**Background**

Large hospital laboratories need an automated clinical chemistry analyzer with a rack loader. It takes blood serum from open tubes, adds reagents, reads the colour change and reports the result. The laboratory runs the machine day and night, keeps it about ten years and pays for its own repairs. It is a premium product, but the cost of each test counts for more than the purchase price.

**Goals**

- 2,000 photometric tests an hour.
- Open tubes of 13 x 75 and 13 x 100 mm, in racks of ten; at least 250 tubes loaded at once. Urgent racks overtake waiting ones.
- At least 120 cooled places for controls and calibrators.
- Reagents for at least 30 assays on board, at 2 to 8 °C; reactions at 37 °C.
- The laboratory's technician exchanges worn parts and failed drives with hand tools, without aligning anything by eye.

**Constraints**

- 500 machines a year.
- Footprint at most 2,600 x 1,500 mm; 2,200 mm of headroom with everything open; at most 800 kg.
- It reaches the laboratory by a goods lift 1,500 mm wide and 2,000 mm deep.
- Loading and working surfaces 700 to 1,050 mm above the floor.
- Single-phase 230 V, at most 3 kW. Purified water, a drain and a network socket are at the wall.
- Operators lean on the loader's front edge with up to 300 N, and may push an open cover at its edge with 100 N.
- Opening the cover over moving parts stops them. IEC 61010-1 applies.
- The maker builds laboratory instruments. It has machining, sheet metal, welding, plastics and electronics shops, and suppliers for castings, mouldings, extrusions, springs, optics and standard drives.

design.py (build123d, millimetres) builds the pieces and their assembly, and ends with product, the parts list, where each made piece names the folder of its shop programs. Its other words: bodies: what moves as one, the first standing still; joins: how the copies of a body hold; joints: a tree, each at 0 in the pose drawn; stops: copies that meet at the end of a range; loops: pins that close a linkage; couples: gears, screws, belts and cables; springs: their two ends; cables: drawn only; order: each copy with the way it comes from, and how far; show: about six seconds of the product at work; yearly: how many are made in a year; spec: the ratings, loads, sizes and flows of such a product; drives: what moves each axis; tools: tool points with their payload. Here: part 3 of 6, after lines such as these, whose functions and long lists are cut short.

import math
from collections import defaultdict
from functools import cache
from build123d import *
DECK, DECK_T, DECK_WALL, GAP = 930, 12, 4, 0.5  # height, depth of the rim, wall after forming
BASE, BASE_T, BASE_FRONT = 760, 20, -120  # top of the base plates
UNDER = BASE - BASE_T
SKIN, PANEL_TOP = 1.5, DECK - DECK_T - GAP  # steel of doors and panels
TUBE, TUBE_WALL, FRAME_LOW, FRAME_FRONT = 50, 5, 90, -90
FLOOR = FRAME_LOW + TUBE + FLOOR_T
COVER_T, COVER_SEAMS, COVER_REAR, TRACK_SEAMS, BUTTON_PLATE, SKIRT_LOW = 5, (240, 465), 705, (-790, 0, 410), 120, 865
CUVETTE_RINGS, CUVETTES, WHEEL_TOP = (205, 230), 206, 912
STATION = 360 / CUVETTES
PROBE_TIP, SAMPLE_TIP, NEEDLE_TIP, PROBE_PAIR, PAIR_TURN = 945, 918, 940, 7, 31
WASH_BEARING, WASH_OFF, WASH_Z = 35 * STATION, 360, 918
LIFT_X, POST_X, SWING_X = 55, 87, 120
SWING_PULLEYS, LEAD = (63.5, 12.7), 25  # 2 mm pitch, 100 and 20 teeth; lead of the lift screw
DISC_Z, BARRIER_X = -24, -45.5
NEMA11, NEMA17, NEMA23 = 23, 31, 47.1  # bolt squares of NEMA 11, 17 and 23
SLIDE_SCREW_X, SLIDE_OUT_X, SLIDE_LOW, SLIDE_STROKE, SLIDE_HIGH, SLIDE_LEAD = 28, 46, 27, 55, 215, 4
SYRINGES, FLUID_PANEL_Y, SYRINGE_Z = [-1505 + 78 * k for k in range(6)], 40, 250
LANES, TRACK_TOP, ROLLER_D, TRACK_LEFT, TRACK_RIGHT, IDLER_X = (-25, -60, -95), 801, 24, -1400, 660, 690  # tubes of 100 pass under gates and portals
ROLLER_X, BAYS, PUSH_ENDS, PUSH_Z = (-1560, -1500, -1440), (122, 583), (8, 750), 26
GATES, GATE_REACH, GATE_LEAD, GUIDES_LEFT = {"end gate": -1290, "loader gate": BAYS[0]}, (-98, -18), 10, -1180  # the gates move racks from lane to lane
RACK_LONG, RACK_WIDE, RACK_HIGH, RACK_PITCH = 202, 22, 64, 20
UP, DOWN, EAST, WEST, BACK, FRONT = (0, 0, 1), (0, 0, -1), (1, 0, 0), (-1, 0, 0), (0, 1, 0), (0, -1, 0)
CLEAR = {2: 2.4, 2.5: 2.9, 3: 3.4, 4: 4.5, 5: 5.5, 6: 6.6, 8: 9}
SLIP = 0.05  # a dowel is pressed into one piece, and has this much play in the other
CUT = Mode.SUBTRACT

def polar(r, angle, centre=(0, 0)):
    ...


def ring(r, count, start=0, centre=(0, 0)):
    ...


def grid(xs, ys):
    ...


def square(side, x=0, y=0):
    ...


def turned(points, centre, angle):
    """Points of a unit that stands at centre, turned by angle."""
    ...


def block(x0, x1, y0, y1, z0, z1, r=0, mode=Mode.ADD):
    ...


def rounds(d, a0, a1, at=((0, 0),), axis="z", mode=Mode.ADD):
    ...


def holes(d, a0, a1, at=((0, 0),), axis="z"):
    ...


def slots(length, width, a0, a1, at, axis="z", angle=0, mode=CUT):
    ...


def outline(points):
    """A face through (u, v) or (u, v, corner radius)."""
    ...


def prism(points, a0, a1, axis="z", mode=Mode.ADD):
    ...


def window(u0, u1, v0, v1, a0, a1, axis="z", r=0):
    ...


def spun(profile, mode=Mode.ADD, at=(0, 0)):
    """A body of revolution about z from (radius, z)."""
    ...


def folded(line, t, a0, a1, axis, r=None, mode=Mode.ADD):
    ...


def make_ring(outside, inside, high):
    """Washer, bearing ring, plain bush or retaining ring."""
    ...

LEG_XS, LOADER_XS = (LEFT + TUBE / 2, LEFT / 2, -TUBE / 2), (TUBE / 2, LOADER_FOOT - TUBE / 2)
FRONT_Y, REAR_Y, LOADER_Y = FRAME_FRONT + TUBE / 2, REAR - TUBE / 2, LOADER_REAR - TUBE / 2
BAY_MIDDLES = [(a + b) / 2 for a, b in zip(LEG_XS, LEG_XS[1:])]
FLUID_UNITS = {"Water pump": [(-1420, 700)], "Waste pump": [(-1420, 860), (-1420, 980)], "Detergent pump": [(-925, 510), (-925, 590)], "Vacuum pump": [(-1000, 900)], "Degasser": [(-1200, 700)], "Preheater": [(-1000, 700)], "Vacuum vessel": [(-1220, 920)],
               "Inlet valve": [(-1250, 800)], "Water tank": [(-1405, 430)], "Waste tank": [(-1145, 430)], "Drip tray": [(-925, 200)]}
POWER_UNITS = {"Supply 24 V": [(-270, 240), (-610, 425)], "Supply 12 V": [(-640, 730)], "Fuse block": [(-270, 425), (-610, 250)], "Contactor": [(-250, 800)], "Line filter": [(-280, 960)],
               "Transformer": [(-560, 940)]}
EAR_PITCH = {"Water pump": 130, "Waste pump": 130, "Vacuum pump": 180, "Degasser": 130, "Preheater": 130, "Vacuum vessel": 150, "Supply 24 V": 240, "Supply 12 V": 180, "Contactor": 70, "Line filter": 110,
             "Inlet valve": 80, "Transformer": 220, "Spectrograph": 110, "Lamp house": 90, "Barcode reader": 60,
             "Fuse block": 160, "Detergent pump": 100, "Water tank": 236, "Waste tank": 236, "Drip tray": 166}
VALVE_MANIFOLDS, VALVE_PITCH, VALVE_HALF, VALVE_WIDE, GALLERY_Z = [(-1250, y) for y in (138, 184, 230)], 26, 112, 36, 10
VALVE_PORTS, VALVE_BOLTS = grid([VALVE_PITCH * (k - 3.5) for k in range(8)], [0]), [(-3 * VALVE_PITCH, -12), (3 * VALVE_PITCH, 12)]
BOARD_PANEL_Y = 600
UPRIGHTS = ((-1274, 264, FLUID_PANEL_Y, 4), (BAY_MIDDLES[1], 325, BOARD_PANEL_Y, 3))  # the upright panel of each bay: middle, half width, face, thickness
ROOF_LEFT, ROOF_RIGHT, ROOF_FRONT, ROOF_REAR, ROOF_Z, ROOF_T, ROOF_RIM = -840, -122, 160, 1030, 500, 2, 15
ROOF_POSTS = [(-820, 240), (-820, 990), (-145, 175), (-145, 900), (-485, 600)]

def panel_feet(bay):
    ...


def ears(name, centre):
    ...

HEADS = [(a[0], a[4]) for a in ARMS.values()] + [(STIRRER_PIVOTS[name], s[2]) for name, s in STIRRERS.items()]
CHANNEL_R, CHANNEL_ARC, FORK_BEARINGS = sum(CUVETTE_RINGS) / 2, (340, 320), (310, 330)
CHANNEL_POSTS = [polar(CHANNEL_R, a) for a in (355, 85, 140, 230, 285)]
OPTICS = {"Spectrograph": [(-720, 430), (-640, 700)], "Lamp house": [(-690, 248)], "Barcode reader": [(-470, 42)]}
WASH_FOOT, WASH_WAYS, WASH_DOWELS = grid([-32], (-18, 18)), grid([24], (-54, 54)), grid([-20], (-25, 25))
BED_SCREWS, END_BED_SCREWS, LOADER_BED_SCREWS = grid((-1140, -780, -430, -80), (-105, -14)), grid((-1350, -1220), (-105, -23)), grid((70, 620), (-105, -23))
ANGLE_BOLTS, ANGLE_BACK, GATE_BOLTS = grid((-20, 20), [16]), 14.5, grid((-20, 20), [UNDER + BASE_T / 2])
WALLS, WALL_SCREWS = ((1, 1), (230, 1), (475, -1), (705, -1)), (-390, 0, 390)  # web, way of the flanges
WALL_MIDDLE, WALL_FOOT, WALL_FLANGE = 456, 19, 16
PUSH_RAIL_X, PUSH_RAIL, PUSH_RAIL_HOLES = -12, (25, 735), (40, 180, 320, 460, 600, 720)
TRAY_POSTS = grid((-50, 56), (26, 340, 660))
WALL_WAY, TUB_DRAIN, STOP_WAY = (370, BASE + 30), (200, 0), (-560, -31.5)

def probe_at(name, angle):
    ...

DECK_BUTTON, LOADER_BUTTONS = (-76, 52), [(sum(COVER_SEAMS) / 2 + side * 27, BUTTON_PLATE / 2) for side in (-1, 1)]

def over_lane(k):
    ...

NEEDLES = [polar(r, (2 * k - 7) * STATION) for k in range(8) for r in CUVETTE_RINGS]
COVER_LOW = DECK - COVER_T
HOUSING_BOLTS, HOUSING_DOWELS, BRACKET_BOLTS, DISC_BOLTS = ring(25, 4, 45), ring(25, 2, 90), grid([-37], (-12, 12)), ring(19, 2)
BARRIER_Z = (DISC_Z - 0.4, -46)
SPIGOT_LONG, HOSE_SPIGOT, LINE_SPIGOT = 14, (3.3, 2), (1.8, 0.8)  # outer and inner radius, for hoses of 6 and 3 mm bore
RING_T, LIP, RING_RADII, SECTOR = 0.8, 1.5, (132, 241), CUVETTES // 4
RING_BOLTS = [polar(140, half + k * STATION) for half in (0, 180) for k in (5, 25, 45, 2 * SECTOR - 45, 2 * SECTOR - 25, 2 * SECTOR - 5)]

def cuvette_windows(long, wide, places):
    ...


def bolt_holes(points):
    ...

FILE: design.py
def make_cuvette_ring():
    """Takes the cuvettes' bodies."""
    inner, outer = RING_RADII
    with BuildPart() as part:
        extrude(Face(Wire.make_circle(outer), [Wire.make_circle(inner), *cuvette_windows(7.2, 5.15, range(CUVETTES)), *bolt_holes(RING_BOLTS)]), RING_T)
    return part.part


def make_cuvette_retainer():
    """Lies over the lips of a quarter of the cuvettes, which are changed with the front deck off; every other one is turned over."""
    ends = (-0.45 * STATION, SECTOR * STATION / 2, (SECTOR - 0.05) * STATION)
    inner, outer = (Edge.make_three_point_arc(*(polar(r, angle) for angle in ends)) for r in RING_RADII)
    rim = Wire([outer, inner, *(Edge.make_line(inner @ k, outer @ k) for k in (0, 1))])
    with BuildPart() as part:
        extrude(Face(rim, [*cuvette_windows(6, 4.4, range(1, SECTOR)), *bolt_holes(RING_BOLTS[:3])]), RING_T, dir=UP)
        for k, side in ((0, -1), (SECTOR, 1)):
            for r in CUVETTE_RINGS:
                prism(turned([(r - 3, -2.2 * side), (r + 3, -2.2 * side), (r + 3, 5 * side), (r - 3, 5 * side)], (0, 0), k * STATION), 0, RING_T, mode=CUT)
    return part.part


def make_ring_spacer():
    with BuildPart() as part:
        rounds(2 * 196, 0, LIP)
        holes(2 * RING_RADII[0], 0, LIP)
        holes(CLEAR[4], 0, LIP, RING_BOLTS)
    return part.part


def make_cuvette():
    """5 mm light path; it hangs by its lip."""
    with BuildPart() as part:
        prism([(-3.5, -28.5), (3.5, -28.5), (3.5, 0), (4.5, 0), (4.5, LIP), (-4.5, LIP), (-4.5, 0), (-3.5, 0)], -2.5, 2.5, "y")
        block(-2.5, 2.5, -2, 2, -27, LIP, mode=CUT)
    return part.part


CHANNEL_LOW, CHANNEL_HIGH, BEAM_OVER = 876, 33, 12  # 80 microlitres fill a cuvette past the light
# Two grooves, each 0.75 clear of its cuvettes; the reagents come warm from the arms
CHANNEL_SECTION = [(-22, 0), (22, 0), (22, 33), (16.75, 33), (16.75, 6), (8.25, 6), (8.25, 33), (-8.25, 33), (-8.25, 6), (-16.75, 6), (-16.75, 33), (-22, 33)]


def make_heated_channel():
    with BuildPart() as part:
        revolve(Rot(0, 0, CHANNEL_ARC[0]) * (Plane.XZ * outline([(CHANNEL_R + u, z) for u, z in CHANNEL_SECTION])), Axis.Z, CHANNEL_ARC[1])
        holes(CLEAR[4], 0, CHANNEL_HIGH, CHANNEL_POSTS)
    return part.part


def make_foil_heater():
    with BuildPart() as part:
        revolve(Rot(0, 0, CHANNEL_ARC[0] + 5) * (Plane.XZ * outline([(CHANNEL_R + u, z) for u, z in ((22, 3), (23.5, 3), (23.5, 30), (22, 30))])), Axis.Z, CHANNEL_ARC[1] - 10)
    return part.part


def make_photometer_fork():
    """Light comes up the middle to a prism and crosses one ring; turned round, it reads the other."""
    with BuildPart() as part:
        block(-27, 27, -18, 18, 0, CHANNEL_HIGH)
        for x in (-12.5, 12.5):
            block(x - 6, x + 6, -18, 18, 6, CHANNEL_HIGH, mode=CUT)
        holes(CLEAR[4], 0, CHANNEL_HIGH, [(0, -12), (0, 12)])
        holes(5.5, 0, CHANNEL_HIGH)
        holes(2, 0, 7, [(0, BEAM_OVER)], "x")
        holes(4, 18, 27, [(0, BEAM_OVER)], "x")
    return part.part


def make_prism_ferrule():
    with BuildPart() as part:
        spun([(0, -10), (4, -10), (4, 0), (2.7, 0), (2.7, BEAM_OVER + 3), (0, BEAM_OVER + 3)])
    return part.part


def make_collimator():
    with BuildPart() as part:
        spun([(0, -6), (2, -6), (2, 0), (3.5, 0), (3.5, 10), (0, 10)])
    return part.part


# ---------------------------------------------------------------- slides, syringes and wash head
SLIDE_MOUNT, SLIDE_RAIL_HOLES, BARREL_BOLTS, HOME_AT = [(-19, 118), (19, 118)], (20, 60, 100), [(-8, 145), (8, 170)], (16, SLIDE_LOW + SLIDE_STROKE)
SLIDE_DOWELS, SENSOR_TIP, SENSOR_GAP = [(-19, 30), (19, 104)], 9, 0.5  # each home sensor looks at steel across this gap
HOME_X = 10 - 0.55 * 3 - SENSOR_GAP - SENSOR_TIP  # a slide's looks at the head of a screw in the carriage


def make_slide_bracket():
    with BuildPart() as part:
        folded([(-3, SLIDE_HIGH), (-3, 0), (52, 0)], 3, -26, 26, "y")
        holes(22.3, 0, 3, [(SLIDE_SCREW_X, 0)])  # NEMA 17 pilot
        holes(CLEAR[3], 0, 3, square(NEMA17, SLIDE_SCREW_X))
        holes(3, -3, 0, grid([0], SLIDE_RAIL_HOLES) + BARREL_BOLTS, "x")
        holes(4, -3, 0, [HOME_AT], "x")
        holes(CLEAR[4], -3, 0, SLIDE_MOUNT, "x")
        holes(5 + SLIP, -3, 0, SLIDE_DOWELS, "x")
    return part.part


@cache
def make_guide_rail(start, end, screws):
    """MGN9, along y on z = 0."""
    with BuildPart() as part:
        prism([(-4.5, 0), (4.5, 0), (4.5, 3.5), (3.6, 4.4), (4.5, 5.3), (4.5, 6.5), (-4.5, 6.5), (-4.5, 5.3), (-3.6, 4.4), (-4.5, 3.5)], start, end, "y")
        holes(3.5, 0, 7, grid([0], screws))
        holes(6, 3, 7, grid([0], screws))
    return part.part


BLOCK_BOLTS = grid((-7.5, 7.5), (-5, 5))  # MGN9C: four M3, 3 deep


def make_guide_block():
    with BuildPart() as part:
        prism([(-10, 2), (-4.55, 2), (-4.55, 3.5), (-3.65, 4.4), (-4.55, 5.3), (-4.55, 6.6), (4.55, 6.6), (4.55, 5.3), (3.65, 4.4), (4.55, 3.5), (4.55, 2), (10, 2), (10, 10), (-10, 10)], -14.5, 14.5, "y")
        holes(3, 7, 10, BLOCK_BOLTS)
    return part.part


CARRIER_BOLTS, CARRIER_DOWELS, FLAG_DEEP = grid([SLIDE_OUT_X], (-13.5, 13.5)), grid([SLIDE_OUT_X], (-19.5, 19.5)), 8


def make_slide_carriage():
    with BuildPart() as part:
        block(10, 51, -24, 24, -10, 10, r=2)
        holes(10.2, -10, 10, [(SLIDE_SCREW_X, 0)])
        holes(3, 0, 10, ring(8, 2, 0, (SLIDE_SCREW_X, 0)) + [(SLIDE_OUT_X, 0)])
        holes(3, 3.5, 10, CARRIER_BOLTS)
        holes(4, -10, 10, CARRIER_DOWELS)
        holes(CLEAR[3], 10, 51, BLOCK_BOLTS, "x")
        holes(6, 38, 51, BLOCK_BOLTS, "x")
        holes(3, 10, 10 + FLAG_DEEP, [(HOME_AT[0], 0)], "x")
    return part.part


def make_home_sensor():
    with BuildPart() as part:
        spun([(0, -3), (2, -3), (2, SENSOR_TIP - 0.5), (1.5, SENSOR_TIP), (0, SENSOR_TIP)])
    return part.part


# Plunger and bore. A reagent syringe holds 690 microlitres; a sample syringe 170, at 0.06 a full step.
PLUNGERS, RELIEF = {"Reagent": (4, 4.8), "Sample": (2, 2.5)}, 6  # bar at which a valve lifts, if a probe is blocked


def make_plunger(kind):
    r = PLUNGERS[kind][0] / 2
    with BuildPart() as part:
        spun([(0, -6), (1.5, -6), (1.5, 0), (3.5, 0), (3.5, 5), (r, 5), (r, 103.5), (r - 0.5, 104), (0, 104)])
    return part.part


BARREL_X, BARREL_FRONT, BARREL_LOW, BARREL_HIGH, PORT_Z = 35, 66, 108, 212, 188
BARREL_PORTS = {"Reagent": [(0, PORT_Z)], "Sample": [(0, PORT_Z), (0, 156)]}  # M6, for the water valve and for the pressure sensor that reports a clot
SEAL_SEAT, SEAL_HIGH, GLAND_THREAD, PORT_DEEP, PORT_THREAD = 28, 4, 22.5, 15, 12


def make_syringe_body(kind):
    at = [(SLIDE_OUT_X, 0)]
    with BuildPart() as part:
        block(BARREL_X, BARREL_FRONT, -13, 13, BARREL_LOW, BARREL_HIGH)
        holes(PLUNGERS[kind][1], BARREL_LOW, BARREL_HIGH, at)
        spun([(0, BARREL_LOW), (4.5, BARREL_LOW), (4.5, BARREL_LOW + SEAL_SEAT), (0, BARREL_LOW + SEAL_SEAT + 2.7)], CUT, at[0])
        holes(10, BARREL_LOW, BARREL_LOW + GLAND_THREAD, at)  # M10 x 1
        holes(6, BARREL_HIGH - PORT_DEEP, BARREL_HIGH, at)  # M6 port to the probe
        holes(6, BARREL_FRONT - PORT_DEEP, BARREL_FRONT, BARREL_PORTS[kind], "x")
        holes(2, SLIDE_OUT_X, BARREL_FRONT, BARREL_PORTS[kind], "x")
        holes(CLEAR[3], 0, BARREL_FRONT, BARREL_BOLTS, "x")
    return part.part


def make_gland_screw(kind):
    """Keeps the plunger's seal in its seat."""
    nose = SEAL_SEAT - SEAL_HIGH
    with BuildPart() as part:
        prism(ring(7.5, 6), -4, 0)
        spun([(0, 0), (5, 0), (5, GLAND_THREAD - 2), (4.4, GLAND_THREAD - 2), (4.4, nose), (0, nose)])
        holes(PLUNGERS[kind][0] + 0.3, -4, nose)
    return part.part


def make_valve():
    """Solenoid valve that screws into an M6 port."""
    with BuildPart() as part:
        spun([(0.8, -PORT_THREAD), (3, -PORT_THREAD), (3, 0), (9, 0), (9, 14), (11, 14), (11, 44), (10, 45), (0, 45), (0, 4), (0.8, 4)])
        rounds(5, 8, 16, [(0, 7)], "y")
    return part.part


def make_pressure_sensor():
    with BuildPart() as part:
        spun([(0.8, -PORT_THREAD), (3, -PORT_THREAD), (3, 0), (6, 0), (6, 24), (5, 25), (0, 25), (0, -2), (0.8, -2)])
    return part.part


def make_fitting(bore, spigot):
    """M6, with an O-ring under its collar."""
    with BuildPart() as part:
        spun([(bore / 2, -PORT_THREAD), (3, -PORT_THREAD), (3, 0), (5, 0), (5, 5), (spigot / 2, 5), (spigot / 2, FITTING_HIGH), (bore / 2, FITTING_HIGH)])
    return part.part


FITTING_HIGH, MANIFOLD_HALF, MANIFOLD_HIGH = 15, 52, 31
MANIFOLD_AT, MANIFOLD_PORTS, MANIFOLD_BOLTS = (-1045, 330), [-30 + 12 * k for k in range(6)], [(-10, -24), (10, 24)]


def make_manifold():
    """Feeds rinse water to the six syringe valves; it lies on z = 0."""
    half, high = MANIFOLD_HALF, MANIFOLD_HIGH
    with BuildPart() as part:
        block(-16, 16, -half, half, 0, high)
        holes(4.8, -half, half, [(0, 10)], "y")
        holes(6, -half, PORT_DEEP - half, [(0, 10)], "y")
        holes(6, half - PORT_DEEP, half, [(0, 10)], "y")
        holes(6, high - PORT_DEEP, high, grid([0], MANIFOLD_PORTS))
        holes(2.5, 10, high, grid([0], MANIFOLD_PORTS))
        holes(CLEAR[4], 0, high, MANIFOLD_BOLTS)
    return part.part


GALLERY, GALLERY_THREAD = 8.5, 14


def make_valve_manifold():
    """Eight valves screw into its top, each over a bore down to the gallery, whose ends are tapped M10 x 1; it lies on z = 0."""
    half, high = VALVE_HALF, MANIFOLD_HIGH
    with BuildPart() as part:
        block(-half, half, -VALVE_WIDE / 2, VALVE_WIDE / 2, 0, high)
        holes(GALLERY, -half, half, [(0, GALLERY_Z)], "x")
        holes(10, -half, GALLERY_THREAD - half, [(0, GALLERY_Z)], "x")
        holes(10, half - GALLERY_THREAD, half, [(0, GALLERY_Z)], "x")
        holes(6, high - PORT_DEEP, high, VALVE_PORTS)
        holes(2.5, GALLERY_Z, high, VALVE_PORTS)
        holes(CLEAR[5], 0, high, VALVE_BOLTS)
    return part.part


def make_gallery_end(spigot):
    """M10 x 1, with an O-ring under its hexagon: a hose fitting, or a plug."""
    with BuildPart() as part:
        rounds(10, -10, 0)
        prism(ring(13 / math.sqrt(3), 6), 0, 5)
        if spigot:
            rounds(2 * HOSE_SPIGOT[0], 5, FITTING_HIGH)
            holes(2 * HOSE_SPIGOT[1], -10, FITTING_HIGH)
    return part.part


def make_wash_stand():
    with BuildPart() as part:
        folded([(-45, 0), (-3, 0), (-3, WASH_Z - BASE + 135)], 4, -32, 32, "y")
        holes(CLEAR[5], 0, 4, WASH_FOOT)
        holes(6 + SLIP, 0, 4, WASH_DOWELS)
        holes(5, -7, -3, [(y, z + WASH_Z - BASE) for y, z in SLIDE_DOWELS], "x")
        holes(4, -7, -3, [(y, z + WASH_Z - BASE) for y, z in SLIDE_MOUNT], "x")
        holes(10, -7, -3, [(y, z + WASH_Z - BASE) for y, z in [HOME_AT] + grid([0], SLIDE_RAIL_HOLES)], "x")
    return part.part


# A cuvette meets the stations in the order of NEEDLES, two places further every sixth cycle: seven wash it, and the last dries it
CARRIER_NEEDLES, CARRIER_T = [(WASH_OFF - x, -y) for x, y in NEEDLES], 8
WASHERS, DRIERS, DRIER_TURN = CARRIER_NEEDLES[:-2], CARRIER_NEEDLES[-2:], 7 * STATION
SUCTION_D, FILL_D, NEEDLE_WALL, FILL_SHORT, HEAD_SHANK = 1.6, 1, 0.2, (20, 4), 3.9  # the fill needle ends so much short of the suction needle's tip and top
NEEDLE_LONG = WASH_Z + SLIDE_LOW + SLIDE_STROKE + 10 + CARRIER_T - NEEDLE_TIP
NEEDLE_OVER, NEEDLE_HEAD, PLATE_Z, PLATE_BOLTS = 26, 6, 16, grid([148], (-56, 56))  # heights over the carrier


def make_wash_carrier():
    with BuildPart() as part:
        prism([(40, -24, 3), (100, -24, 20), (122, -62, 6), (170, -62, 6), (170, 62, 6), (122, 62, 6), (100, 24, 20), (40, 24, 3)], 0, CARRIER_T)
        holes(CLEAR[3], 0, CARRIER_T, CARRIER_BOLTS + PLATE_BOLTS)
        holes(4 + SLIP, 0, CARRIER_T, CARRIER_DOWELS)
        holes(HEAD_SHANK + 0.1, 0, CARRIER_T, WASHERS)
        holes(2.2, 0, CARRIER_T, DRIERS)
    return part.part


def make_needle_plate():
    with BuildPart() as part:
        block(122, 168, -62, 62, 0, SKIN, r=5)
        holes(CLEAR[3], 0, SKIN, PLATE_BOLTS)
        holes(3.2, 0, SKIN, CARRIER_NEEDLES)
    return part.part


def make_needle_head():
    """Holds a suction and a fill needle side by side. A spring presses it onto the carrier, and gives as the needle meets a cuvette's floor."""
    bore, shank = (SUCTION_D + FILL_D + 0.05) / 2, HEAD_SHANK / 2
    with BuildPart() as part:
        spun([(bore, -CARRIER_T), (shank - 0.3, -CARRIER_T), (shank, 0.3 - CARRIER_T), (shank, 0), (3.5, 0), (3.5, NEEDLE_HEAD), (2, NEEDLE_HEAD), (2, NEEDLE_HEAD + 3), (bore, NEEDLE_HEAD + 3)])
    return part.part


def make_suction_needle():
    return make_ring(SUCTION_D, SUCTION_D - 2 * NEEDLE_WALL, NEEDLE_LONG + NEEDLE_OVER)


def make_fill_needle():
    return make_ring(FILL_D, FILL_D - 2 * NEEDLE_WALL, NEEDLE_LONG + NEEDLE_OVER - sum(FILL_SHORT))


DRIER_PAIR = ring((CUVETTE_RINGS[1] - CUVETTE_RINGS[0]) / 2, 2)


def make_drier_head():
    """Joins the two drying needles, so that their wipers stay square to the cuvettes."""
    with BuildPart() as part:
        slots(math.dist(*DRIER_PAIR) + 8, 8, 0, NEEDLE_HEAD, [(0, 0)], mode=Mode.ADD)
        holes(2.05, 0, NEEDLE_HEAD, DRIER_PAIR)
    return part.part


WIPER, WIPER_WAIST = (4.6, 3.6, 8), 5


def make_wiper(bore=2):
    """Fills a cuvette but for 0.2 all round, so that the air drawn past it strips the walls; screwed onto a drying needle, M2."""
    with BuildPart() as part:
        with BuildSketch(Plane.XY.offset(WIPER_WAIST)) as plan:
            RectangleRounded(*WIPER[:2], 0.5)
        extrude(plan.sketch, WIPER[2] - WIPER_WAIST, taper=1)
        extrude(plan.sketch, -WIPER_WAIST, taper=3)
        holes(bore, 0, WIPER[2])
    return part.part


# ---------------------------------------------------------------- track and loader
BED_FRONT, BED_REARS, BED_WALL, GUIDE_HALF = LANES[2] - 22, (LANES[0] + 13, LANES[0] + 22), 4, RACK_WIDE / 2 + 0.3


def bed_section(guides):
    """Extrusion: a table on two feet. Each lane has a pair of guides or, where racks cross it, a groove that its belt stands 0.3 out of."""
    y0, y1, top, w = BED_FRONT, BED_REARS[guides], TRACK_TOP - 1, BED_WALL
    ribs = [p for lane in LANES for y in (lane + GUIDE_HALF, lane - GUIDE_HALF - 3) for p in ((y + 3, top), (y + 3, top + 15), (y, top + 15), (y, top))]
    land = top if guides else TRACK_TOP - 0.3
    grooves = [p for y in LANES for p in ((y + 8.5, land), (y + 8.5, top), (y - 8.5, top), (y - 8.5, land))]
    return [(y1 - 20, BASE), (y1, BASE), (y1, land), *(ribs if guides else grooves), (y0, land), (y0, BASE), (y0 + 20, BASE), (y0 + 20, BASE + 5), (y0 + w, BASE + 5), (y0 + w, top - 3),
            (y1 - w, top - 3), (y1 - w, BASE + 5), (y1 - 20, BASE + 5)]


PORTAL_Z, RACK_SENSOR_Z, SAMPLING_PORTAL = (BASE + 12, BASE + 30), TRACK_TOP + 35, -400
# A pin rises through the bed into the notch under a tube, and holds the rack against the running belt: under the probes in the first two lanes,
# and at the portal, where the next rack waits. A sensor one tube before each probe counts the notches.
SAMPLING_XS, STOP_OFF, STOP_STROKE, TABLE_UNDER = [probe_at("sample", over_lane(k))[0] for k in (0, 1)], 9.2, 4, TRACK_TOP - 4
RACK_STOPS = {"first lane stop": (SAMPLING_XS[0], LANES[0] - STOP_OFF), "second lane stop": (SAMPLING_XS[1], LANES[1] + STOP_OFF), "queue stop": (SAMPLING_PORTAL, LANES[0] - STOP_OFF)}
NOTCH_SENSORS = [(x + RACK_PITCH, y) for x, y in RACK_STOPS.values()][:2]

# name: guides, ends, screws, portals
BEDS = {"End bed": (False, (TRACK_LEFT, GUIDES_LEFT - GAP), END_BED_SCREWS, [-1375]),
        "Track bed": (True, (GUIDES_LEFT, -GAP), BED_SCREWS, [-1100, TRACK_SEAMS[0], SAMPLING_PORTAL, -14]),
        "Loader bed": (False, (GAP, TRACK_RIGHT), LOADER_BED_SCREWS, [TRACK_SEAMS[2]])}


def make_bed(name):
    guides, ends, screws, portals = BEDS[name]
    with BuildPart() as part:
        prism(bed_section(guides), *ends, "x")
        holes(4, BASE, BASE + 5, screws)
        holes(4, -130, 0, grid(portals, PORTAL_Z), "y")
        if guides:
            holes(4, TABLE_UNDER, TRACK_TOP, [*RACK_STOPS.values(), *NOTCH_SENSORS])
    return part.part


STOP_LONG = 18


def make_stop_solenoid():
    """Its nose screws into the bed's table, whose underside is z = 0."""
    with BuildPart() as part:
        spun([(0, -STOP_LONG), (8, -STOP_LONG), (8, 0), (2, 0), (2, 3), (1.3, 3), (1.3, -6), (3.05, -6), (3.05, -16), (0, -16)])
    return part.part


def make_stop_pin():
    with BuildPart() as part:
        spun([(0, -16), (3, -16), (3, -6 - STOP_STROKE), (1.25, -6 - STOP_STROKE), (1.25, 3.2), (0.95, 3.5), (0, 3.5)])
    return part.part


def make_portal():
    """Carries the track's covers."""
    y0, y1 = BED_FRONT - SKIN, BED_REARS[1] + SKIN
    with BuildPart() as part:
        folded([(y1, BASE + 5), (y1, COVER_LOW), (y0, COVER_LOW), (y0, BASE + 5)], SKIN, -25, 25, "x")
        holes(CLEAR[4], -130, 0, grid([0], (*PORTAL_Z, RACK_SENSOR_Z)), "y")
    return part.part


# A gate is two skirts that a rack runs in between; it pushes the rack across the lanes, and with its back into the unload tray.
GATE_TOP, GATE_T, SKIRT_T, GATE_CELL, GATE_RAIL, GATE_RAIL_HOLES = COVER_LOW - 1, 3, 2, 24, (-113, -3), (-105, -85, -25)
GATE_HEAD = GATE_TOP - GATE_T - 10  # the face of the guide block
GATE_SCREW, GATE_SENSORS = (40, GATE_HEAD - 1), [(0, 860), (58, RACK_SENSOR_Z)]


def make_gate_stand():
    y = BASE_FRONT - GATE_T
    with BuildPart() as part:
        folded([(0, GATE_TOP), (y, GATE_TOP), (y, GATE_TOP - 20)], GATE_T, -20, 20, "x")
        prism([(-28, UNDER + 2, 4), (66, UNDER + 2, 4), (66, 880), (57, 890), (57, GATE_TOP, 3), (24, GATE_TOP), (24, GATE_TOP - 10), (-20, GATE_TOP - 10), (-20, 890), (-28, 880)], y, BASE_FRONT, "y")
        holes(CLEAR[5], y, BASE_FRONT, GATE_BOLTS, "y")
        holes(22.3, y, BASE_FRONT, [GATE_SCREW], "y")  # NEMA 11 pilot
        holes(CLEAR[2.5], y, BASE_FRONT, square(NEMA11, *GATE_SCREW), "y")
        holes(4, y, BASE_FRONT, GATE_SENSORS, "y")
        holes(3, GATE_TOP - GATE_T, GATE_TOP, grid([0], GATE_RAIL_HOLES))
    return part.part


GATE_NUT_BOLTS = ring(6.5, 2, 0, GATE_SCREW)


def make_gate_skirt():
    """The front one; turned round it is the rear one. Its flange is screwed straight under the guide block."""
    (x, z), y, low, neck = GATE_SCREW, -GATE_CELL / 2 - SKIRT_T, TRACK_TOP + 3, GATE_HEAD - 8
    half = [(x + 13, low, 5), (x + 13, z + 9, 3), (x - 16, z + 9, 3), (x - 16, neck)]
    with BuildPart() as part:
        prism(half + [(-p[0], *p[1:]) for p in half[::-1]], y, y + SKIRT_T, "y")
        folded([(-GAP / 2, GATE_HEAD), (y, GATE_HEAD), (y, neck - 5)], SKIRT_T, -19, 19, "x")
        holes(CLEAR[3], neck, GATE_HEAD, [p for p in BLOCK_BOLTS if p[1] < 0])
        holes(7.2, y, y + SKIRT_T, grid((-x, x), [z]), "y")
        holes(3, y, y + SKIRT_T, GATE_NUT_BOLTS, "y")
    return part.part


ROLLER_Z = TRACK_TOP - 1 - ROLLER_D / 2 - BASE


@cache
def make_roller_angle(motor):
    """Its back is y = 0; it carries a lane's motor or its idler."""
    half = 27 if motor else 17
    with BuildPart() as part:
        folded([(0, ROLLER_Z + (21 if motor else 10)), (0, 0), (24, 0)], 3, -half, half, "x")
        holes(CLEAR[4], 0, 3, [(x if motor else x / 2, y) for x, y in ANGLE_BOLTS])
        if motor:
            holes(22.3, 0, 3, [(0, ROLLER_Z)], "y")  # NEMA 17 pilot
            holes(CLEAR[3], 0, 3, square(NEMA17, 0, ROLLER_Z), "y")
        else:
            slots(20, CLEAR[5], 0, 3, [(0, ROLLER_Z)], "y")  # the idler slides, to tension the belt
    return part.part


def make_drive_roller():
    """Crowned, so that the belt keeps to its middle."""
    r = ROLLER_D / 2
    with BuildPart() as part:
        spun([(2.51, -8), (r - 0.3, -8), (r, -4), (r, 4), (r - 0.3, 8), (2.51, 8)])
        holes(3, 0, ROLLER_D, axis="y")
    return part.part


@cache
def make_idler_stud(off, wide):
    with BuildPart() as part:
        spun([(0, -6.5), (2.5, -6.5), (2.5, 0), (4.5, 0), (4.5, off), (3, off), (3, off + wide + 0.2), (4.5, off + wide + 0.2), (4.5, off + wide + 2), (0, off + wide + 2)])
    return part.part


def make_loader_wall():
    with BuildPart() as part:
        folded([(WALL_FLANGE, COVER_LOW), (0, COVER_LOW), (0, BASE), (26, BASE)], 2, 2 - WALL_MIDDLE, WALL_MIDDLE - 2, "y")
        holes(CLEAR[5], BASE, BASE + 2, grid([WALL_FOOT], WALL_SCREWS))
        holes(20, 0, 2, grid((-WALL_WAY[0], WALL_WAY[0]), [WALL_WAY[1]]), "x")
    return part.part


def make_grommet():
    with BuildPart() as part:
        spun([(7, -2), (13, -2), (13, 0), (10, 0), (10, 2), (13, 2), (13, 4), (7, 4)])
    return part.part


HOOK_X, HOOK_HIGH, PUSH_BELT_X, PUSH_WALL = 24, 14.5, 28, 45
PUSH_REACH, PINION_TRAVEL = (43, 717), 40  # the pinion moves 20 teeth of 2 mm a turn
PUSH_HOME = (PUSH_REACH[0], 15)


def make_rack_tray():
    x = RACK_LONG / 2 + 1 + SKIN
    with BuildPart() as part:
        folded([(-x, TRACK_TOP + 20), (-x, TRACK_TOP - SKIN), (x, TRACK_TOP - SKIN), (x, TRACK_TOP + 20)], SKIN, -7, COVER_REAR - 5, "y")
        window(-HOOK_X - 3, HOOK_X + 3, -30, COVER_REAR - 25, 0, TRACK_TOP, r=5)
        holes(7.1, 0, TRACK_TOP, TRAY_POSTS)
    return part.part


TRAY_LEG = TRACK_TOP - BASE


def make_tray_leg():
    """Self-clinching standoff; its head lies flush in the tray."""
    with BuildPart() as part:
        rounds(7.18, 0, TRAY_LEG)
        holes(4, 0, 14)
    return part.part


def make_pusher_channel():
    start, end = PUSH_ENDS
    with BuildPart() as part:
        folded([(-40, 16), (-40, 0), (PUSH_WALL, 0), (PUSH_WALL, 49)], 2, start - 19, end + 24, "y")
        window(start - 30, end - 28, 36, 60, 30, PUSH_WALL, "x", 4)  # low under the tray
        holes(CLEAR[3], 0, 2, grid([PUSH_RAIL_X], PUSH_RAIL_HOLES))
        holes(22.3, 30, PUSH_WALL, [(end, PUSH_Z)], "x")  # NEMA 17 pilot
        holes(CLEAR[3], 30, PUSH_WALL, square(NEMA17, end, PUSH_Z), "x")
        slots(13.5, CLEAR[5], 30, PUSH_WALL, [(start, PUSH_Z)], "x")  # the idler slides, to tension the belt
        holes(CLEAR[4], 30, PUSH_WALL, [PUSH_HOME], "x")
    return part.part


LIFTER_BOLTS, CLAMP_BOLTS, BELT_UNDER = [(7, -47), (7, -9)], [(PUSH_BELT_X - 5, -8), (PUSH_BELT_X - 5, 8)], PUSH_Z - SWING_PULLEYS[1] / 2 - 1.2


def make_pusher_carriage():
    """The lifter hangs in its notch; the home sensor sees its edge."""
    edge = PUSH_WALL + 3 - SENSOR_TIP - SENSOR_GAP
    with BuildPart() as part:
        prism([(-26, -53, 4), (15, -53, 4), (15, -41.5, 2), (-6.5, -41.5, 2), (-6.5, -14.5, 2), (edge, -14.5, 2), (edge, 13, 2), (-26, 13, 4)], 12, 18)
        holes(CLEAR[3], 12, 18, [(PUSH_RAIL_X + x, y) for x, y in BLOCK_BOLTS])
        holes(3, 12, 18, LIFTER_BOLTS + CLAMP_BOLTS)
    return part.part


def make_belt_clamp():
    """Its jaws take the belt's lower run."""
    x = PUSH_BELT_X
    with BuildPart() as part:
        prism([(x - 9, 18), (x + 10, 18), (x + 10, BELT_UNDER), (x - 0.2, BELT_UNDER), (x - 0.2, BELT_UNDER + 1.2), (x + 10, BELT_UNDER + 1.2), (x + 10, 23), (x - 9, 23)], -13, 13, "y")
        holes(CLEAR[3], 18, 23, CLAMP_BOLTS)
    return part.part


def make_lifter():
    """Its flange lies on z = 0."""
    with BuildPart() as part:
        block(0, 14, -51, -5, 0, 2)
        block(-6, 18, -41, -15, -14, 2, r=3)
        window(0.95, 11.05, -33.05, -22.95, -13, 2)
        holes(CLEAR[3], 0, 2, LIFTER_BOLTS)
    return part.part


CLAW_BOLTS, CLAW_Y, CLAW_Z = [(-2, -28), (14, -28)], -48, 24


def make_lifter_table():
    with BuildPart() as part:
        block(1, 11, -33, -23, -12.9, 2)
        block(-6, 18, -35, -21, 2, 6)
        holes(3, 2, 6, CLAW_BOLTS)
    return part.part


def make_claw():
    """Raised, it takes a rack by its pockets, or pushes it onto the first lane from behind."""
    with BuildPart() as part:
        folded([(-HOOK_X, HOOK_HIGH), (-HOOK_X, 0), (HOOK_X, 0), (HOOK_X, HOOK_HIGH)], SKIN, CLAW_Y - 6, CLAW_Y + 6, "y")
        block(-7, 19, CLAW_Y, -22, 0, SKIN, r=2)
        holes(CLEAR[3], 0, SKIN, CLAW_BOLTS)
    return part.part


RACK_BEVEL, RACK_CELLS, RACK_FLOOR, RACK_SEAT, RACK_NOTCH = 1, [(RACK_PITCH * (k - 4.5), 0) for k in range(10)], (6, 8), 12, (3, 4)  # the notch's width and height
# A finger presses each tube into the V of two stiff lips, and its round bottom stands in a hole; so its mouth is within 0.3 of the cell's middle
FINGER_T, FINGER_R, FINGER_WINDOW = 0.2, 1, [(-7.5, -9, 2), (7.5, -9, 2), (7.5, 4.5), (4.5, 7.5), (-4.5, 7.5), (-7.5, 4.5)]
FINGER, V_LIP = (4, [(-10, 0), (-7.9, 0), (-6.3, -10.5)]), (2.5, [(-9.2, 0), (-7, 0), (-6.7, -3)])  # width and line


@cache
def make_rack():
    """Ten tube cells with barcode slots, over a row of pockets for the claw and a row of notches for the stop pins."""
    (under, floor), (notch, waist) = RACK_FLOOR, RACK_NOTCH
    with BuildPart() as part:
        with BuildSketch(Plane.XY.offset(waist)) as plan:
            RectangleRounded(RACK_LONG, RACK_WIDE, 4.5)  # the round corners lead it between the guides
        extrude(plan.sketch, RACK_HIGH - waist, taper=0.5)
        extrude(plan.sketch, RACK_BEVEL - waist, taper=1)
        extrude(part.faces().sort_by(Axis.Z)[0], RACK_BEVEL, taper=40)  # it rides over the seams of belts and beds
        with BuildPart(mode=Mode.PRIVATE) as cell:
            for z, deep in ((RACK_HIGH, floor - RACK_HIGH), (0, under)):
                with BuildSketch(Plane.XY.offset(z)):
                    RectangleRounded(18, 17.6, 2.5)
                extrude(amount=abs(deep), dir=(0, 0, deep), taper=0.6)
            rounds(RACK_SEAT, under, floor)
            prism([(-3, 18), (3, 18), (3.5, RACK_HIGH), (-3.5, RACK_HIGH)], 0, RACK_WIDE, "y")
            prism([(-notch / 2 - 0.1, 0), (notch / 2 + 0.1, 0), (notch / 2, waist), (-notch / 2, waist)], -RACK_WIDE, RACK_WIDE, "y")
        with Locations(*RACK_CELLS):
            add(cell.part, mode=CUT)
    return part.part


SPRING_PLAN = (RACK_LONG / 2 - 0.8, RACK_WIDE / 2 - 0.6, 4)  # half length, half width, corner


def make_rack_spring():
    """Bonded on a rack's top; each finger is drawn 0.4 into its tube."""
    long, wide, corner = SPRING_PLAN
    with BuildPart() as part:
        block(-long, long, -wide, wide, 0, FINGER_T, r=corner)
        for x, _ in RACK_CELLS:
            prism([(x + u, *rest) for u, *rest in FINGER_WINDOW], 0, FINGER_T, mode=CUT)
        for (width, line), turns in ((FINGER, [0]), (V_LIP, [135, 225])):
            with BuildPart(mode=Mode.PRIVATE) as tab:
                folded(line, FINGER_T, -width / 2, width / 2, "x", FINGER_R)
            with Locations(*(Pos(*cell) * Rot(0, 0, turn) for cell in RACK_CELLS for turn in turns)):
                add(tab.part)
    return part.part


# ---------------------------------------------------------------- fluid and power units
PUMPS = {"Water pump": 60, "Waste pump": 54, "Detergent pump": 36, "Vacuum pump": 110}  # diameter
CANISTERS = {"Degasser": (90, 200), "Preheater": (80, 160), "Vacuum vessel": (120, 240), "Inlet valve": (48, 60)}  # diameter, height
TANK_SIZES = {"Water tank": (210, 340, 290), "Waste tank": (210, 340, 290), "Detergent tank": (140, 220, 200)}
TANK_PORTS, CANS = {"Water tank": grid((-12, 12), [90]), "Waste tank": grid(range(-72, 73, 24), (90, 130))[:13]}, grid([0], (-112, 112))
# depth, height, cooling slots
CASES = {"Supply 24 V": (125, 65, 14), "Supply 12 V": (100, 45, 10), "Contactor": (45, 85, 0), "Line filter": (50, 45, 0),
         "Fuse block": (60, 45, 0), "Transformer": (170, 170, 12), "Spectrograph": (70, 50, 0), "Lamp house": (60, 60, 5), "Barcode reader": (30, 110, 0)}


def eared(name, deep):
    """The foot of a bought unit, with its two screw holes."""
    block(-EAR_PITCH[name] / 2 - 7, EAR_PITCH[name] / 2 + 7, -deep / 2, deep / 2, 0, 3, r=4)
    holes(CLEAR[5], 0, 3, ears(name, (0, 0)))


@cache
def make_pump(name):
    half, d = EAR_PITCH[name] / 2 - 8, PUMPS[name]
    with BuildPart() as part:
        eared(name, d)
        block(-half + 10, half - 10, -d / 4, d / 4, 3, 14)
        rounds(d, -half, half / 3, [(0, d / 2 + 8)], "x")
        block(half / 3, half, -d / 2 - 3, d / 2 + 3, 5, d + 11, r=6)
        rounds(2 * HOSE_SPIGOT[0], d + 11, d + 25, grid([half * 2 / 3], (-d / 4, d / 4)))
    return part.part


@cache
def make_canister(name):
    d, high = CANISTERS[name]
    with BuildPart() as part:
        eared(name, 0.8 * d)
        spun([(0, 3), (d / 2, 3), (d / 2, high - 16), (d / 2 + 3, high - 16), (d / 2 + 3, high), (0, high)])
        rounds(2 * HOSE_SPIGOT[0], high, high + 14, ring(d / 4, 2) + [(0, -d / 4)] * (name in ("Degasser", "Vacuum vessel")))  # the third is for the degasser's vacuum
        if name == "Vacuum vessel":
            rounds(2 * HOSE_SPIGOT[0], -d / 2 - 14, 0, [(0, 30)], "x")
    return part.part


@cache
def make_case(name):
    """A cased unit with a terminal strip on its front."""
    half, (deep, high, ribs) = EAR_PITCH[name] / 2 - 8, CASES[name]
    with BuildPart() as part:
        eared(name, deep)
        block(-half, half, -deep / 2, deep / 2, 3, high, r=3)
        block(-half * 0.7, half * 0.7, -deep / 2 - 8, -deep / 2, high * 0.3, high * 0.6)
        if ribs:
            slots(deep * 0.7, 4, high - 1.5, high, [((k - (ribs - 1) / 2) * 12, 0) for k in range(ribs)], angle=90)
    return part.part


@cache
def make_tank(name):
    wide, deep, high = TANK_SIZES[name]
    with BuildPart() as part:
        block(-wide / 2, wide / 2, -deep / 2, deep / 2, 0, high, r=20)
        fillet(part.faces().sort_by(Axis.Z)[-1].edges(), 15)
        rounds(56, high, high + 24)
        block(3 - wide / 2, wide / 2 - 3, 3 - deep / 2, deep / 2 - 3, 3, high - 16, r=17, mode=CUT)
        holes(12, high - 16, high + 24)
        if name in TANK_PORTS:
            eared(name, 30)
            rounds(2 * HOSE_SPIGOT[0], high, high + 14, TANK_PORTS[name])
            holes(2 * HOSE_SPIGOT[1], high - 16, high + 14, TANK_PORTS[name])
    return part.part


def make_drip_tray():
    """The two detergent canisters stand in it, behind the left door."""
    with BuildPart() as part:
        eared("Drip tray", 30)
        block(-75, 75, -228, 228, 0, 50, r=23)
        block(-72, 72, -225, 225, 3, 50, r=20, mode=CUT)
    return part.part


def make_fan():
    with BuildPart() as part:
        block(-60, 60, -60, 60, 0, 25, r=6)
        holes(116, 0, 25)
        rounds(42, 0, 24)
        for k in range(7):
            prism(turned([(18, -5), (58.5, -6), (57.5, 14), (17, 7)], (0, 0), 360 * k / 7), 4, 7)
        holes(4, 0, 12, square(105))
    return part.part


@cache
def make_panel_unit(deep):
    """Mains inlet, breaker or network socket; it snaps into a 40 x 30 window."""
    with BuildPart() as part:
        block(-24, 24, -19, 19, 0, 3, r=3)
        block(-19.8, 19.8, -14.8, 14.8, -deep, 0)
        for side in (-1, 1):
            window(side * 18 - 2, side * 18 + 2, -5, 5, -16, 0)
            prism([(side * x, z) for x, z in ((18.6, -17), (19.8, -17), (19.8, -9), (20.6, -SKIN), (19.8, -SKIN), (19.8, -0.5), (18.6, -0.5))], -4, 4, "y")
        block(-14, 14, -9, 9, 0, 3, r=2, mode=CUT)
    return part.part


def make_earth_tag():
    with BuildPart() as part:
        slots(24, 10, 0, 1, [(0, 7)], angle=90, mode=Mode.ADD)
        rounds(5, 10, 18, [(0, 3)], "y")
        holes(5.3, 0, 1)
    return part.part


def make_bulkhead():
    with BuildPart() as part:
        spun([(2.4, -22), (HOSE_SPIGOT[0], -22), (HOSE_SPIGOT[0], -10), (8, -10), (8, 0), (11, 0), (11, 5), (5, 5), (5, 20), (2.4, 20)])
    return part.part


def upright_panel(bay, top):
    x, half, y, t = UPRIGHTS[bay]
    folded([(y, top), (y, FLOOR), (y + 70, FLOOR)], t, x - half, x + half, "x")
    holes(CLEAR[5], FLOOR, FLOOR + t, panel_feet(bay))


def make_fluid_panel():
    *_, y, t = UPRIGHTS[0]
    with BuildPart() as part:
        upright_panel(0, SYRINGE_Z + SLIDE_HIGH + 10)
        holes(4, y, y + t, [(x + u, SYRINGE_Z + z) for x in SYRINGES for u, z in SLIDE_MOUNT] + turned(MANIFOLD_BOLTS, MANIFOLD_AT, 0), "y")
        holes(10, y, y + t, [(x + HOME_AT[0], SYRINGE_Z + HOME_AT[1]) for x in SYRINGES], "y")
        holes(6, y, y + t, [(x + u, SYRINGE_Z + z) for x in SYRINGES for u, z in BARREL_BOLTS + grid([0], SLIDE_RAIL_HOLES)], "y")  # clear the screws' tips
    return part.part


BOARD, BOARD_HOLES, BOARD_OFF = (160, 90), grid((-75, 75), (-40, 40)), 10
CHANNELS, SOCKET_ROWS = (-35, -5, 25, 55), {"motor": 37, "output": -24, "sensor": -37}  # of a stepper board
POWER_SOCKET, BUS_SOCKETS = (-68, 24), grid((-72, -62), [-22])
MAIN_SOCKETS = dict(zip(("water float", "detergent float 1", "detergent float 2", "hood switch", "electrolyte unit", "contactor", "network", "spectrograph 1", "spectrograph 2", "barcode reader", "button 1", "button 2"),
                        grid(range(-42, 60, 20), (34, -37))))
LOAD_CHANNELS, LOAD_ROWS, PLUG_PEGS = range(-44, 60, 17), {"load": 35, "sensor": -37}, turned(grid([3.01], (-6.17, 6.17)), POWER_SOCKET, 0)  # of a load board
VALVE_COLUMNS, VALVE_ROWS = range(-38, 68, 14), (38, 13, -38)  # of the valve board
# On both sides of their panel: piece, the way it faces, and its middle
BOARDS = [(piece, face, (BAY_MIDDLES[1] + x, z)) for pieces, face, xs in ((["Stepper board"] * 8 + ["Main board"], FRONT, (-200, 0, 200)), (["Load board"] * 3 + ["Valve board"], BACK, (-100, 100)))
          for piece, (z, x) in zip(pieces, grid((420, 320, 220), xs))]
MAIN_BOARD, VALVE_BOARD = 8, 12
BUS = [*range(MAIN_BOARD, -1, -1), *range(MAIN_BOARD + 1, len(BOARDS))]  # the boards along the CAN bus; those at its two ends terminate it
LOADS = (("R1 wheel cooler 1", "R1 wheel cooler 2", "R2 wheel cooler 1", "R2 wheel cooler 2", "fan 1", "fan 2", "fan 3"),
         ("sample carousel cooler 1", "sample carousel cooler 2", "foil heater", "fan 4", "fan 5", "inlet valve"),
         ("preheater", "water pump 1", "waste pump 1", "waste pump 2", "detergent pump 1", "detergent pump 2"))


def make_board_panel():
    with BuildPart() as part:
        upright_panel(1, 470)
        holes(3, BOARD_PANEL_Y, BOARD_PANEL_Y + 3, [p for *_, c in BOARDS for p in turned(BOARD_HOLES, c, 0)], "y")
    return part.part


def make_stepper_board():
    with BuildPart() as part:
        block(-BOARD[0] / 2, BOARD[0] / 2, -BOARD[1] / 2, BOARD[1] / 2, 0, 1.6)
        holes(3.2, 0, 1.6, BOARD_HOLES)
    return part.part


def make_load_board():
    with BuildPart() as part:
        add(make_stepper_board())
        holes(3, 0, 1.6, PLUG_PEGS)  # pegs of the Mega-Fit header
    return part.part


def make_main_board():
    with BuildPart() as part:
        add(make_stepper_board())
        holes(3.2, 0, 1.6, turned(grid((-5.7, 5.7), [2.6]), MAIN_SOCKETS["network"], 0))  # pegs of the RJ45 jack
    return part.part


# ---------------------------------------------------------------- putting together
PLACES, BODIES = defaultdict(list), defaultdict(list, frame=[])
JOINS, JOINTS, STOPS, LOOPS, COUPLES, SPRINGS, DRIVES, TOOLS, CABLES, FLOWS, ORDER = ([] for _ in range(11))
FACING = {UP: Rot(), DOWN: Rot(180, 0, 0), EAST: Rot(0, 90, 0), WEST: Rot(0, -90, 0), BACK: Rot(-90, 0, 0), FRONT: Rot(90, 0, 0)}


def on(face, level, points):
    """Places on a face that looks that way, with z out of the face."""
    lay = (lambda u, v: (u, v, level)) if face[2] else (lambda u, v: (u, level, v)) if face[1] else (lambda u, v: (level, u, v))
    return [Pos(*lay(*p)) * FACING[face] for p in points]


class Unit:
    """Pieces that stand in one frame of reference. A named unit is built on the bench and then fitted as one."""

    def __init__(self, at=Location(), name=None, steps=ORDER):
        self.at, self.name, self.steps = at, name, [] if name else steps

    def part(self, at=Location(), name=None):
        return Unit(self.at * at, name, self.steps)

    def point(self, *p):
        return [round(v, 3) for v in (self.at * Pos(*p)).position]

    def way(self, v):
        return [round(a - b, 6) for a, b in zip((self.at * Pos(*v)).position, self.at.position)]

    def lay(self, piece, place=Location(), body="frame"):
        PLACES[piece].append(self.at * place)
        BODIES[body].append(f"{piece}-{len(PLACES[piece])}")
        return BODIES[body][-1]

    def step(self, names, way, travel):
        self.steps.append({"put": list(names), "from": self.way(way), "travel": travel})
        return names

    def along(self, names, *moves):
        """A way in of several straight moves, given from the place outward."""
        self.steps.append({"put": list(names), "path": [self.way(move) for move in moves]})
        return names

    def put(self, piece, place=Location(), way=UP, travel=60, body="frame"):
        return self.step([self.lay(piece, place, body)], way, travel)[0]

    def put_all(self, piece, places, way=UP, travel=60, body="frame"):
        return self.step([self.lay(piece, place, body) for place in places], way, travel)

    def wind(self, piece, place):
        """A belt is worked over its pulleys while they stand slack in their slots; a lane's belt is threaded through the beds and spliced 2 % short, once the two cabinets stand in their place"""
        self.steps.append({"put": [self.lay(piece, place)], "in_place": "wound"})
        return BODIES["frame"][-1]

    def screws(self, size, face, level, points, body="frame", travel=None):
        """Screws whose heads bear on a face that looks that way."""
        return self.put_all(size, on(face, level, points), face, travel or float(size.rpartition("x")[2]) + 2, body)

    def tail(self, *corners):
        """The corners that a cable takes from its terminal outward."""
        return [Vector(self.point(*p)) for p in corners]

    def bearing(self, size, place, inner, outer, way=UP, travel=40):
        return self.step([self.lay(f"Inner ring {size}", place, inner), self.lay(f"Outer ring {size}", place, outer)], way, travel)

    def motor(self, stator, rotor, place, joint, way, travel=40, body="frame", socket=0):
        """A stator, turned by socket, and its rotor on a hinge of its own."""
        names = self.step([self.lay(stator, place * Rot(0, 0, socket), body), self.lay(rotor, place, joint)], way, travel)
        self.part(place).joint(joint, "hinge", body, joint, (0, 0, 0), UP)
        return names

    def joint(self, name, kind, parent, body, at, axis, span=None, **more):
        JOINTS.append({"name": name, "type": kind, "on": parent, "moves": body, "at": self.point(*at), "axis": self.way(axis), **({"range": list(span)} if span else {}), **more})

    def close(self, unit):
        self.steps.append({"group": unit.name, "steps": unit.steps})
        return unit.name

    def fit(self, unit, way=UP, travel=100):
        self.step(["@" + self.close(unit)], way, travel)


def join(kind, first, *others):
    JOINS.extend([first, other, kind] for other in others)


def drive(joint, motor, rated, peak, speed):
    DRIVES.append({"joint": joint, "by": motor, "rated": rated, "peak": peak, "speed": speed})


def copies(piece, shape):
    return [Compound.cast(shape.wrapped.Moved(place.wrapped)) for place in PLACES[piece]]


machine = Unit()
BELOW = 200  # what is fitted under the base plates comes from this far down

# ---------------------------------------------------------------- cables and tubes
# A feeder and its return are single cores of 10 mm2 (60 A); "power" has two cores of 1.5 mm2 (15 A), "load" two of 0.5 mm2 (3 A), "mains" three of 1.5 mm2.
# The earth wire and the rod motors' leads are single cores too; the rest are sheathed cables of two to four cores.
WIRES = {"motor": (3.5, "grey rubber"), "sensor": (2.5, "black rubber"), "load": (3.5, "black rubber"), "plus": (1, "red rubber"), "minus": (1, "black rubber"), "power": (6, "blue rubber"), "mains": (7, "black rubber"),
         "feeder": (7, "red rubber"), "return": (7, "black rubber"), "earth": (3.5, "#9db52a rubber"), "fibre": (3, "orange rubber"), "tube": (2, "white plastic"), "line": (5, "#d8dcc8 plastic"),
         "hose": (9, "#d8dcc8 plastic"), "stay": (2, "stainless steel")}
# The loom runs under the drives and over the drip roof, and the power bay's own under the roof. Ties, ducts and hose clips are left out
LOOM, LAYERS, POWER_LOOM, DRAIN_FALL = 524, 7, 476, 28
# What stands in its way: the roof's posts, the lifts' guide posts and the middle leg
LOOM_POSTS = [Vector(*p) for p in ROOF_POSTS + [polar(POST_X, turn, pivot) for pivot, turn in HEADS] + square(TUBE - 16, LEG_XS[1], FRONT_Y)]


def cable(kind, *stretches):
    """Each stretch is a body and the corners that the cable takes on it. Between two stretches it hangs free."""
    (d, finish), through = WIRES[kind], []
    for body, corners in stretches:
        legs = [b - a for a, b in zip(corners, corners[1:])]
        points = [(corners[0], legs[0])]
        for corner, a, b in zip(corners[1:], legs, legs[1:]):
            back = min(4 * d * math.tan(math.radians(a.get_angle(b)) / 2), 0.48 * a.length, 0.48 * b.length)
            points += [(corner - a.normalized() * back, a), (corner + b.normalized() * back, b)] * (back > 0.3)
        points.append((corners[-1], legs[-1]))
        through += [[body, [round(v, 2) for v in p], [round(v, 3) for v in way.normalized()]] for p, way in points]
    CABLES.append({"d": d, "finish": finish, "through": through})


def layer():
    return LOOM + 4 * (len(CABLES) % LAYERS)


def room(corners):
    """How far a run keeps from the posts, seen from above."""
    legs = [(Vector(*a), Vector(*b) - Vector(*a)) for a, b in zip(corners, corners[1:]) if a != b]
    return min(((post - a - way * min(1, max(0, (post - a).dot(way) / way.dot(way)))).length for post in LOOM_POSTS for a, way in legs), default=0)


def detour(a, b):
    """The corners between two places of the loom: one at most, or two if a post is in the way."""
    (x0, y0), (x1, y1) = a, b
    wide, deep = abs(x1 - x0) > 60, abs(y1 - y0) > 60
    lanes = lambda u, v: [w for w in [(u + v) / 2] + [end + step for step in (-50, 50, -70, 70) for end in (u, v)] if min(abs(w - u), abs(w - v)) > 30]
    ways = [[(x0, y1)], [(x1, y0)]] if wide and deep else [[]]
    ways += [[(x0, y), (x1, y)] for y in lanes(y0, y1) if wide] + [[(x, y0), (x, y1)] for x in lanes(x0, x1) if deep]
    return max(ways, key=lambda way: min(room([a, *way, b]), 20))


def run(kind, start, end, *moving, level=None, fall=0):
    """From one tail to another by way of the loom; moving stretches come first. A cable leaves the power bay round the roof's front edge, so that drips fall off it there."""
    dry, low = [tail[-1].X > ROOF_LEFT and tail[-1].Z < ROOF_Z for tail in (start, end)], POWER_LOOM + 4 * (len(CABLES) % 3)
    z = level or (low if all(dry) else LOOM if fall else layer())
    if z > ROOF_Z:
        start, end = (tail + [Vector(tail[-1].X, y, low) for y in (tail[-1].Y, ROOF_FRONT - 12)] * (under and tail[-1].Y > ROOF_FRONT) for tail, under in zip((start, end), dry))
    a, b = start[-1], end[-1]
    left = lambda x, y: abs(x - b.X) + abs(y - b.Y)
    corners = [Vector(x, y, z + fall * left(x, y) / left(a.X, a.Y)) for x, y in detour((a.X, a.Y), (b.X, b.Y))]
    way = [Vector(a.X, a.Y, z + fall)] * (abs(a.Z - z - fall) > 1) + corners + [Vector(b.X, b.Y, z)] * (abs(b.Z - z) > 1)
    cable(kind, *moving, ("frame", start + way + end[::-1]))


def drain(start):
    run("hose", start, tank_port("Waste tank"), fall=DRAIN_FALL)


def board_place(board):
    _, face, centre = BOARDS[board]
    return on(face, BOARD_PANEL_Y + UPRIGHTS[1][3] * (face == BACK) + BOARD_OFF * face[1], [centre])[0]


def socket(board, at):
    unit = machine.part(board_place(board))
    return unit.tail((*at, 1.6), (*at, 46.6 + (POWER_LOOM - unit.point(*at, 0)[2]) / 7))


AXES = {}


def axis_socket(axis, row):
    """Each stepper axis has a channel on a stepper board: a motor socket, a sensor socket and an output."""
    board, k = divmod(AXES.setdefault(axis, len(AXES)), len(CHANNELS))
    return socket(board, (CHANNELS[k], SOCKET_ROWS[row]))


def main_socket(name):
    return socket(MAIN_BOARD, MAIN_SOCKETS[name])


def load_socket(name, row="load"):
    """Each load has a channel on a load board: a switched output, and an input for its thermistor or float."""
    board, loads = next((k, loads) for k, loads in enumerate(LOADS) if name in loads)
    return socket(MAIN_BOARD + 1 + board, (LOAD_CHANNELS[loads.index(name)], LOAD_ROWS[row]))


def valve_spigot(k):
    """The valves are counted along the manifolds: eight for vacuum, seven for wash water, nine for the wells."""
    manifold, k = divmod(k, len(VALVE_PORTS))
    return machine.part(Pos(*VALVE_MANIFOLDS[manifold], FLOOR + MANIFOLD_HIGH + 7) * Pos(*VALVE_PORTS[k])).tail((0, 16, 0), (0, 24, 0))


def stop_button(side):
    """A terminal under the deck's stop button."""
    return machine.tail((DECK_BUTTON[0] + 4 * side, DECK_BUTTON[1], DECK - 30))


UNIT_PLACES, TAKEN = {**FLUID_UNITS, **POWER_UNITS, **OPTICS}, defaultdict(int)


def standing(name, copy=0):
    return machine.part(Pos(*UNIT_PLACES[name][copy], BASE if name in OPTICS else FLOOR))


def terminal(name, copy=0, out=35):
    """The next free way of a cased unit's terminal strip, which has two rows."""
    (deep, high, _), half = CASES[name], 0.7 * (EAR_PITCH[name] / 2 - 8) - 4
    ways = int(half / 4) + 1
    row, way = divmod(TAKEN[name, copy] % (2 * ways), ways)
    x, z = half * (2 * way / (ways - 1) - 1), (0.39 + 0.12 * row) * high
    TAKEN[name, copy] += 1
    return standing(name, copy).tail((x, -deep / 2 - 8, z), (x, -deep / 2 - 8 - out + 10 * row, z))


def port(name, side, copy=0):
    """The inlet (-1) or outlet (1) on top of a pump or canister, or a canister's vacuum port (0)."""
    if name in PUMPS:
        return standing(name, copy).tail((2 / 3 * (EAR_PITCH[name] / 2 - 8), side * PUMPS[name] / 4, PUMPS[name] + 25))
    d, high = CANISTERS[name]
    return standing(name).tail((side * d / 4, 0 if side else -d / 4, high + 14))


def tank_port(name):
    TAKEN[name] += 1
    return standing(name).tail((*TANK_PORTS[name][TAKEN[name] - 1], TANK_SIZES[name][2] + 14))


def sensor(unit, piece, place, faces):
    """An M4 sensor, held by a thin nut on each of the faces: (way, level along the sensor)."""
    at = unit.part(place)
    at.put(piece, way=DOWN, travel=14)
    for way, z in faces:
        at.put("Thin nut M4", on(way, z, [(0, 0)])[0], way, 10)


def from_shaft(unit, spot):
    """Where a cable or tube that hangs from a spline shaft joins the loom."""
    start = unit.point(*spot, 0)
    toward = (Vector(-800, 450, 0) - Vector(*start[:2])).normalized()
    return [Vector(*start[:2], layer()) + toward * far for far in (120, 150)]


def light_barriers(unit, name, place, axes):
    count = len(axes)
    sensors = unit.part(place, name + " sensors")
    join("press", sensors.put("Barrier bracket"), *sensors.put_all("Clinch nut M3", on(DOWN, -1.5, BRACKET_BOLTS), DOWN, 10))
    sensors.put_all("Light barrier", [Pos(BARRIER_X, 0, z) * FACING[EAST] * Rot(0, 0, a) for z, a in zip(BARRIER_Z[:count], (0, 90))], EAST)
    sensors.screws("Screw M3x6", WEST, BARRIER_X - 1.5, grid([0], BARRIER_Z[:count]))
    unit.along(["@" + unit.close(sensors)], (-25, 0, 0), (0, 0, -BELOW))
    for axis, z, side in zip(axes, BARRIER_Z, (3, 6.5)):
        run("sensor", sensors.tail((BARRIER_X + 3, side, z), (BARRIER_X + 3, side + 24, z)), axis_socket(axis, "sensor"))


def stop_collar(unit, z):
    collar = unit.put("Stop collar", Pos(POST_X, 0, z), DOWN, 330)
    unit.screws("Set screw M4x5", BACK, 10, [(POST_X, z + 4)])
    return collar
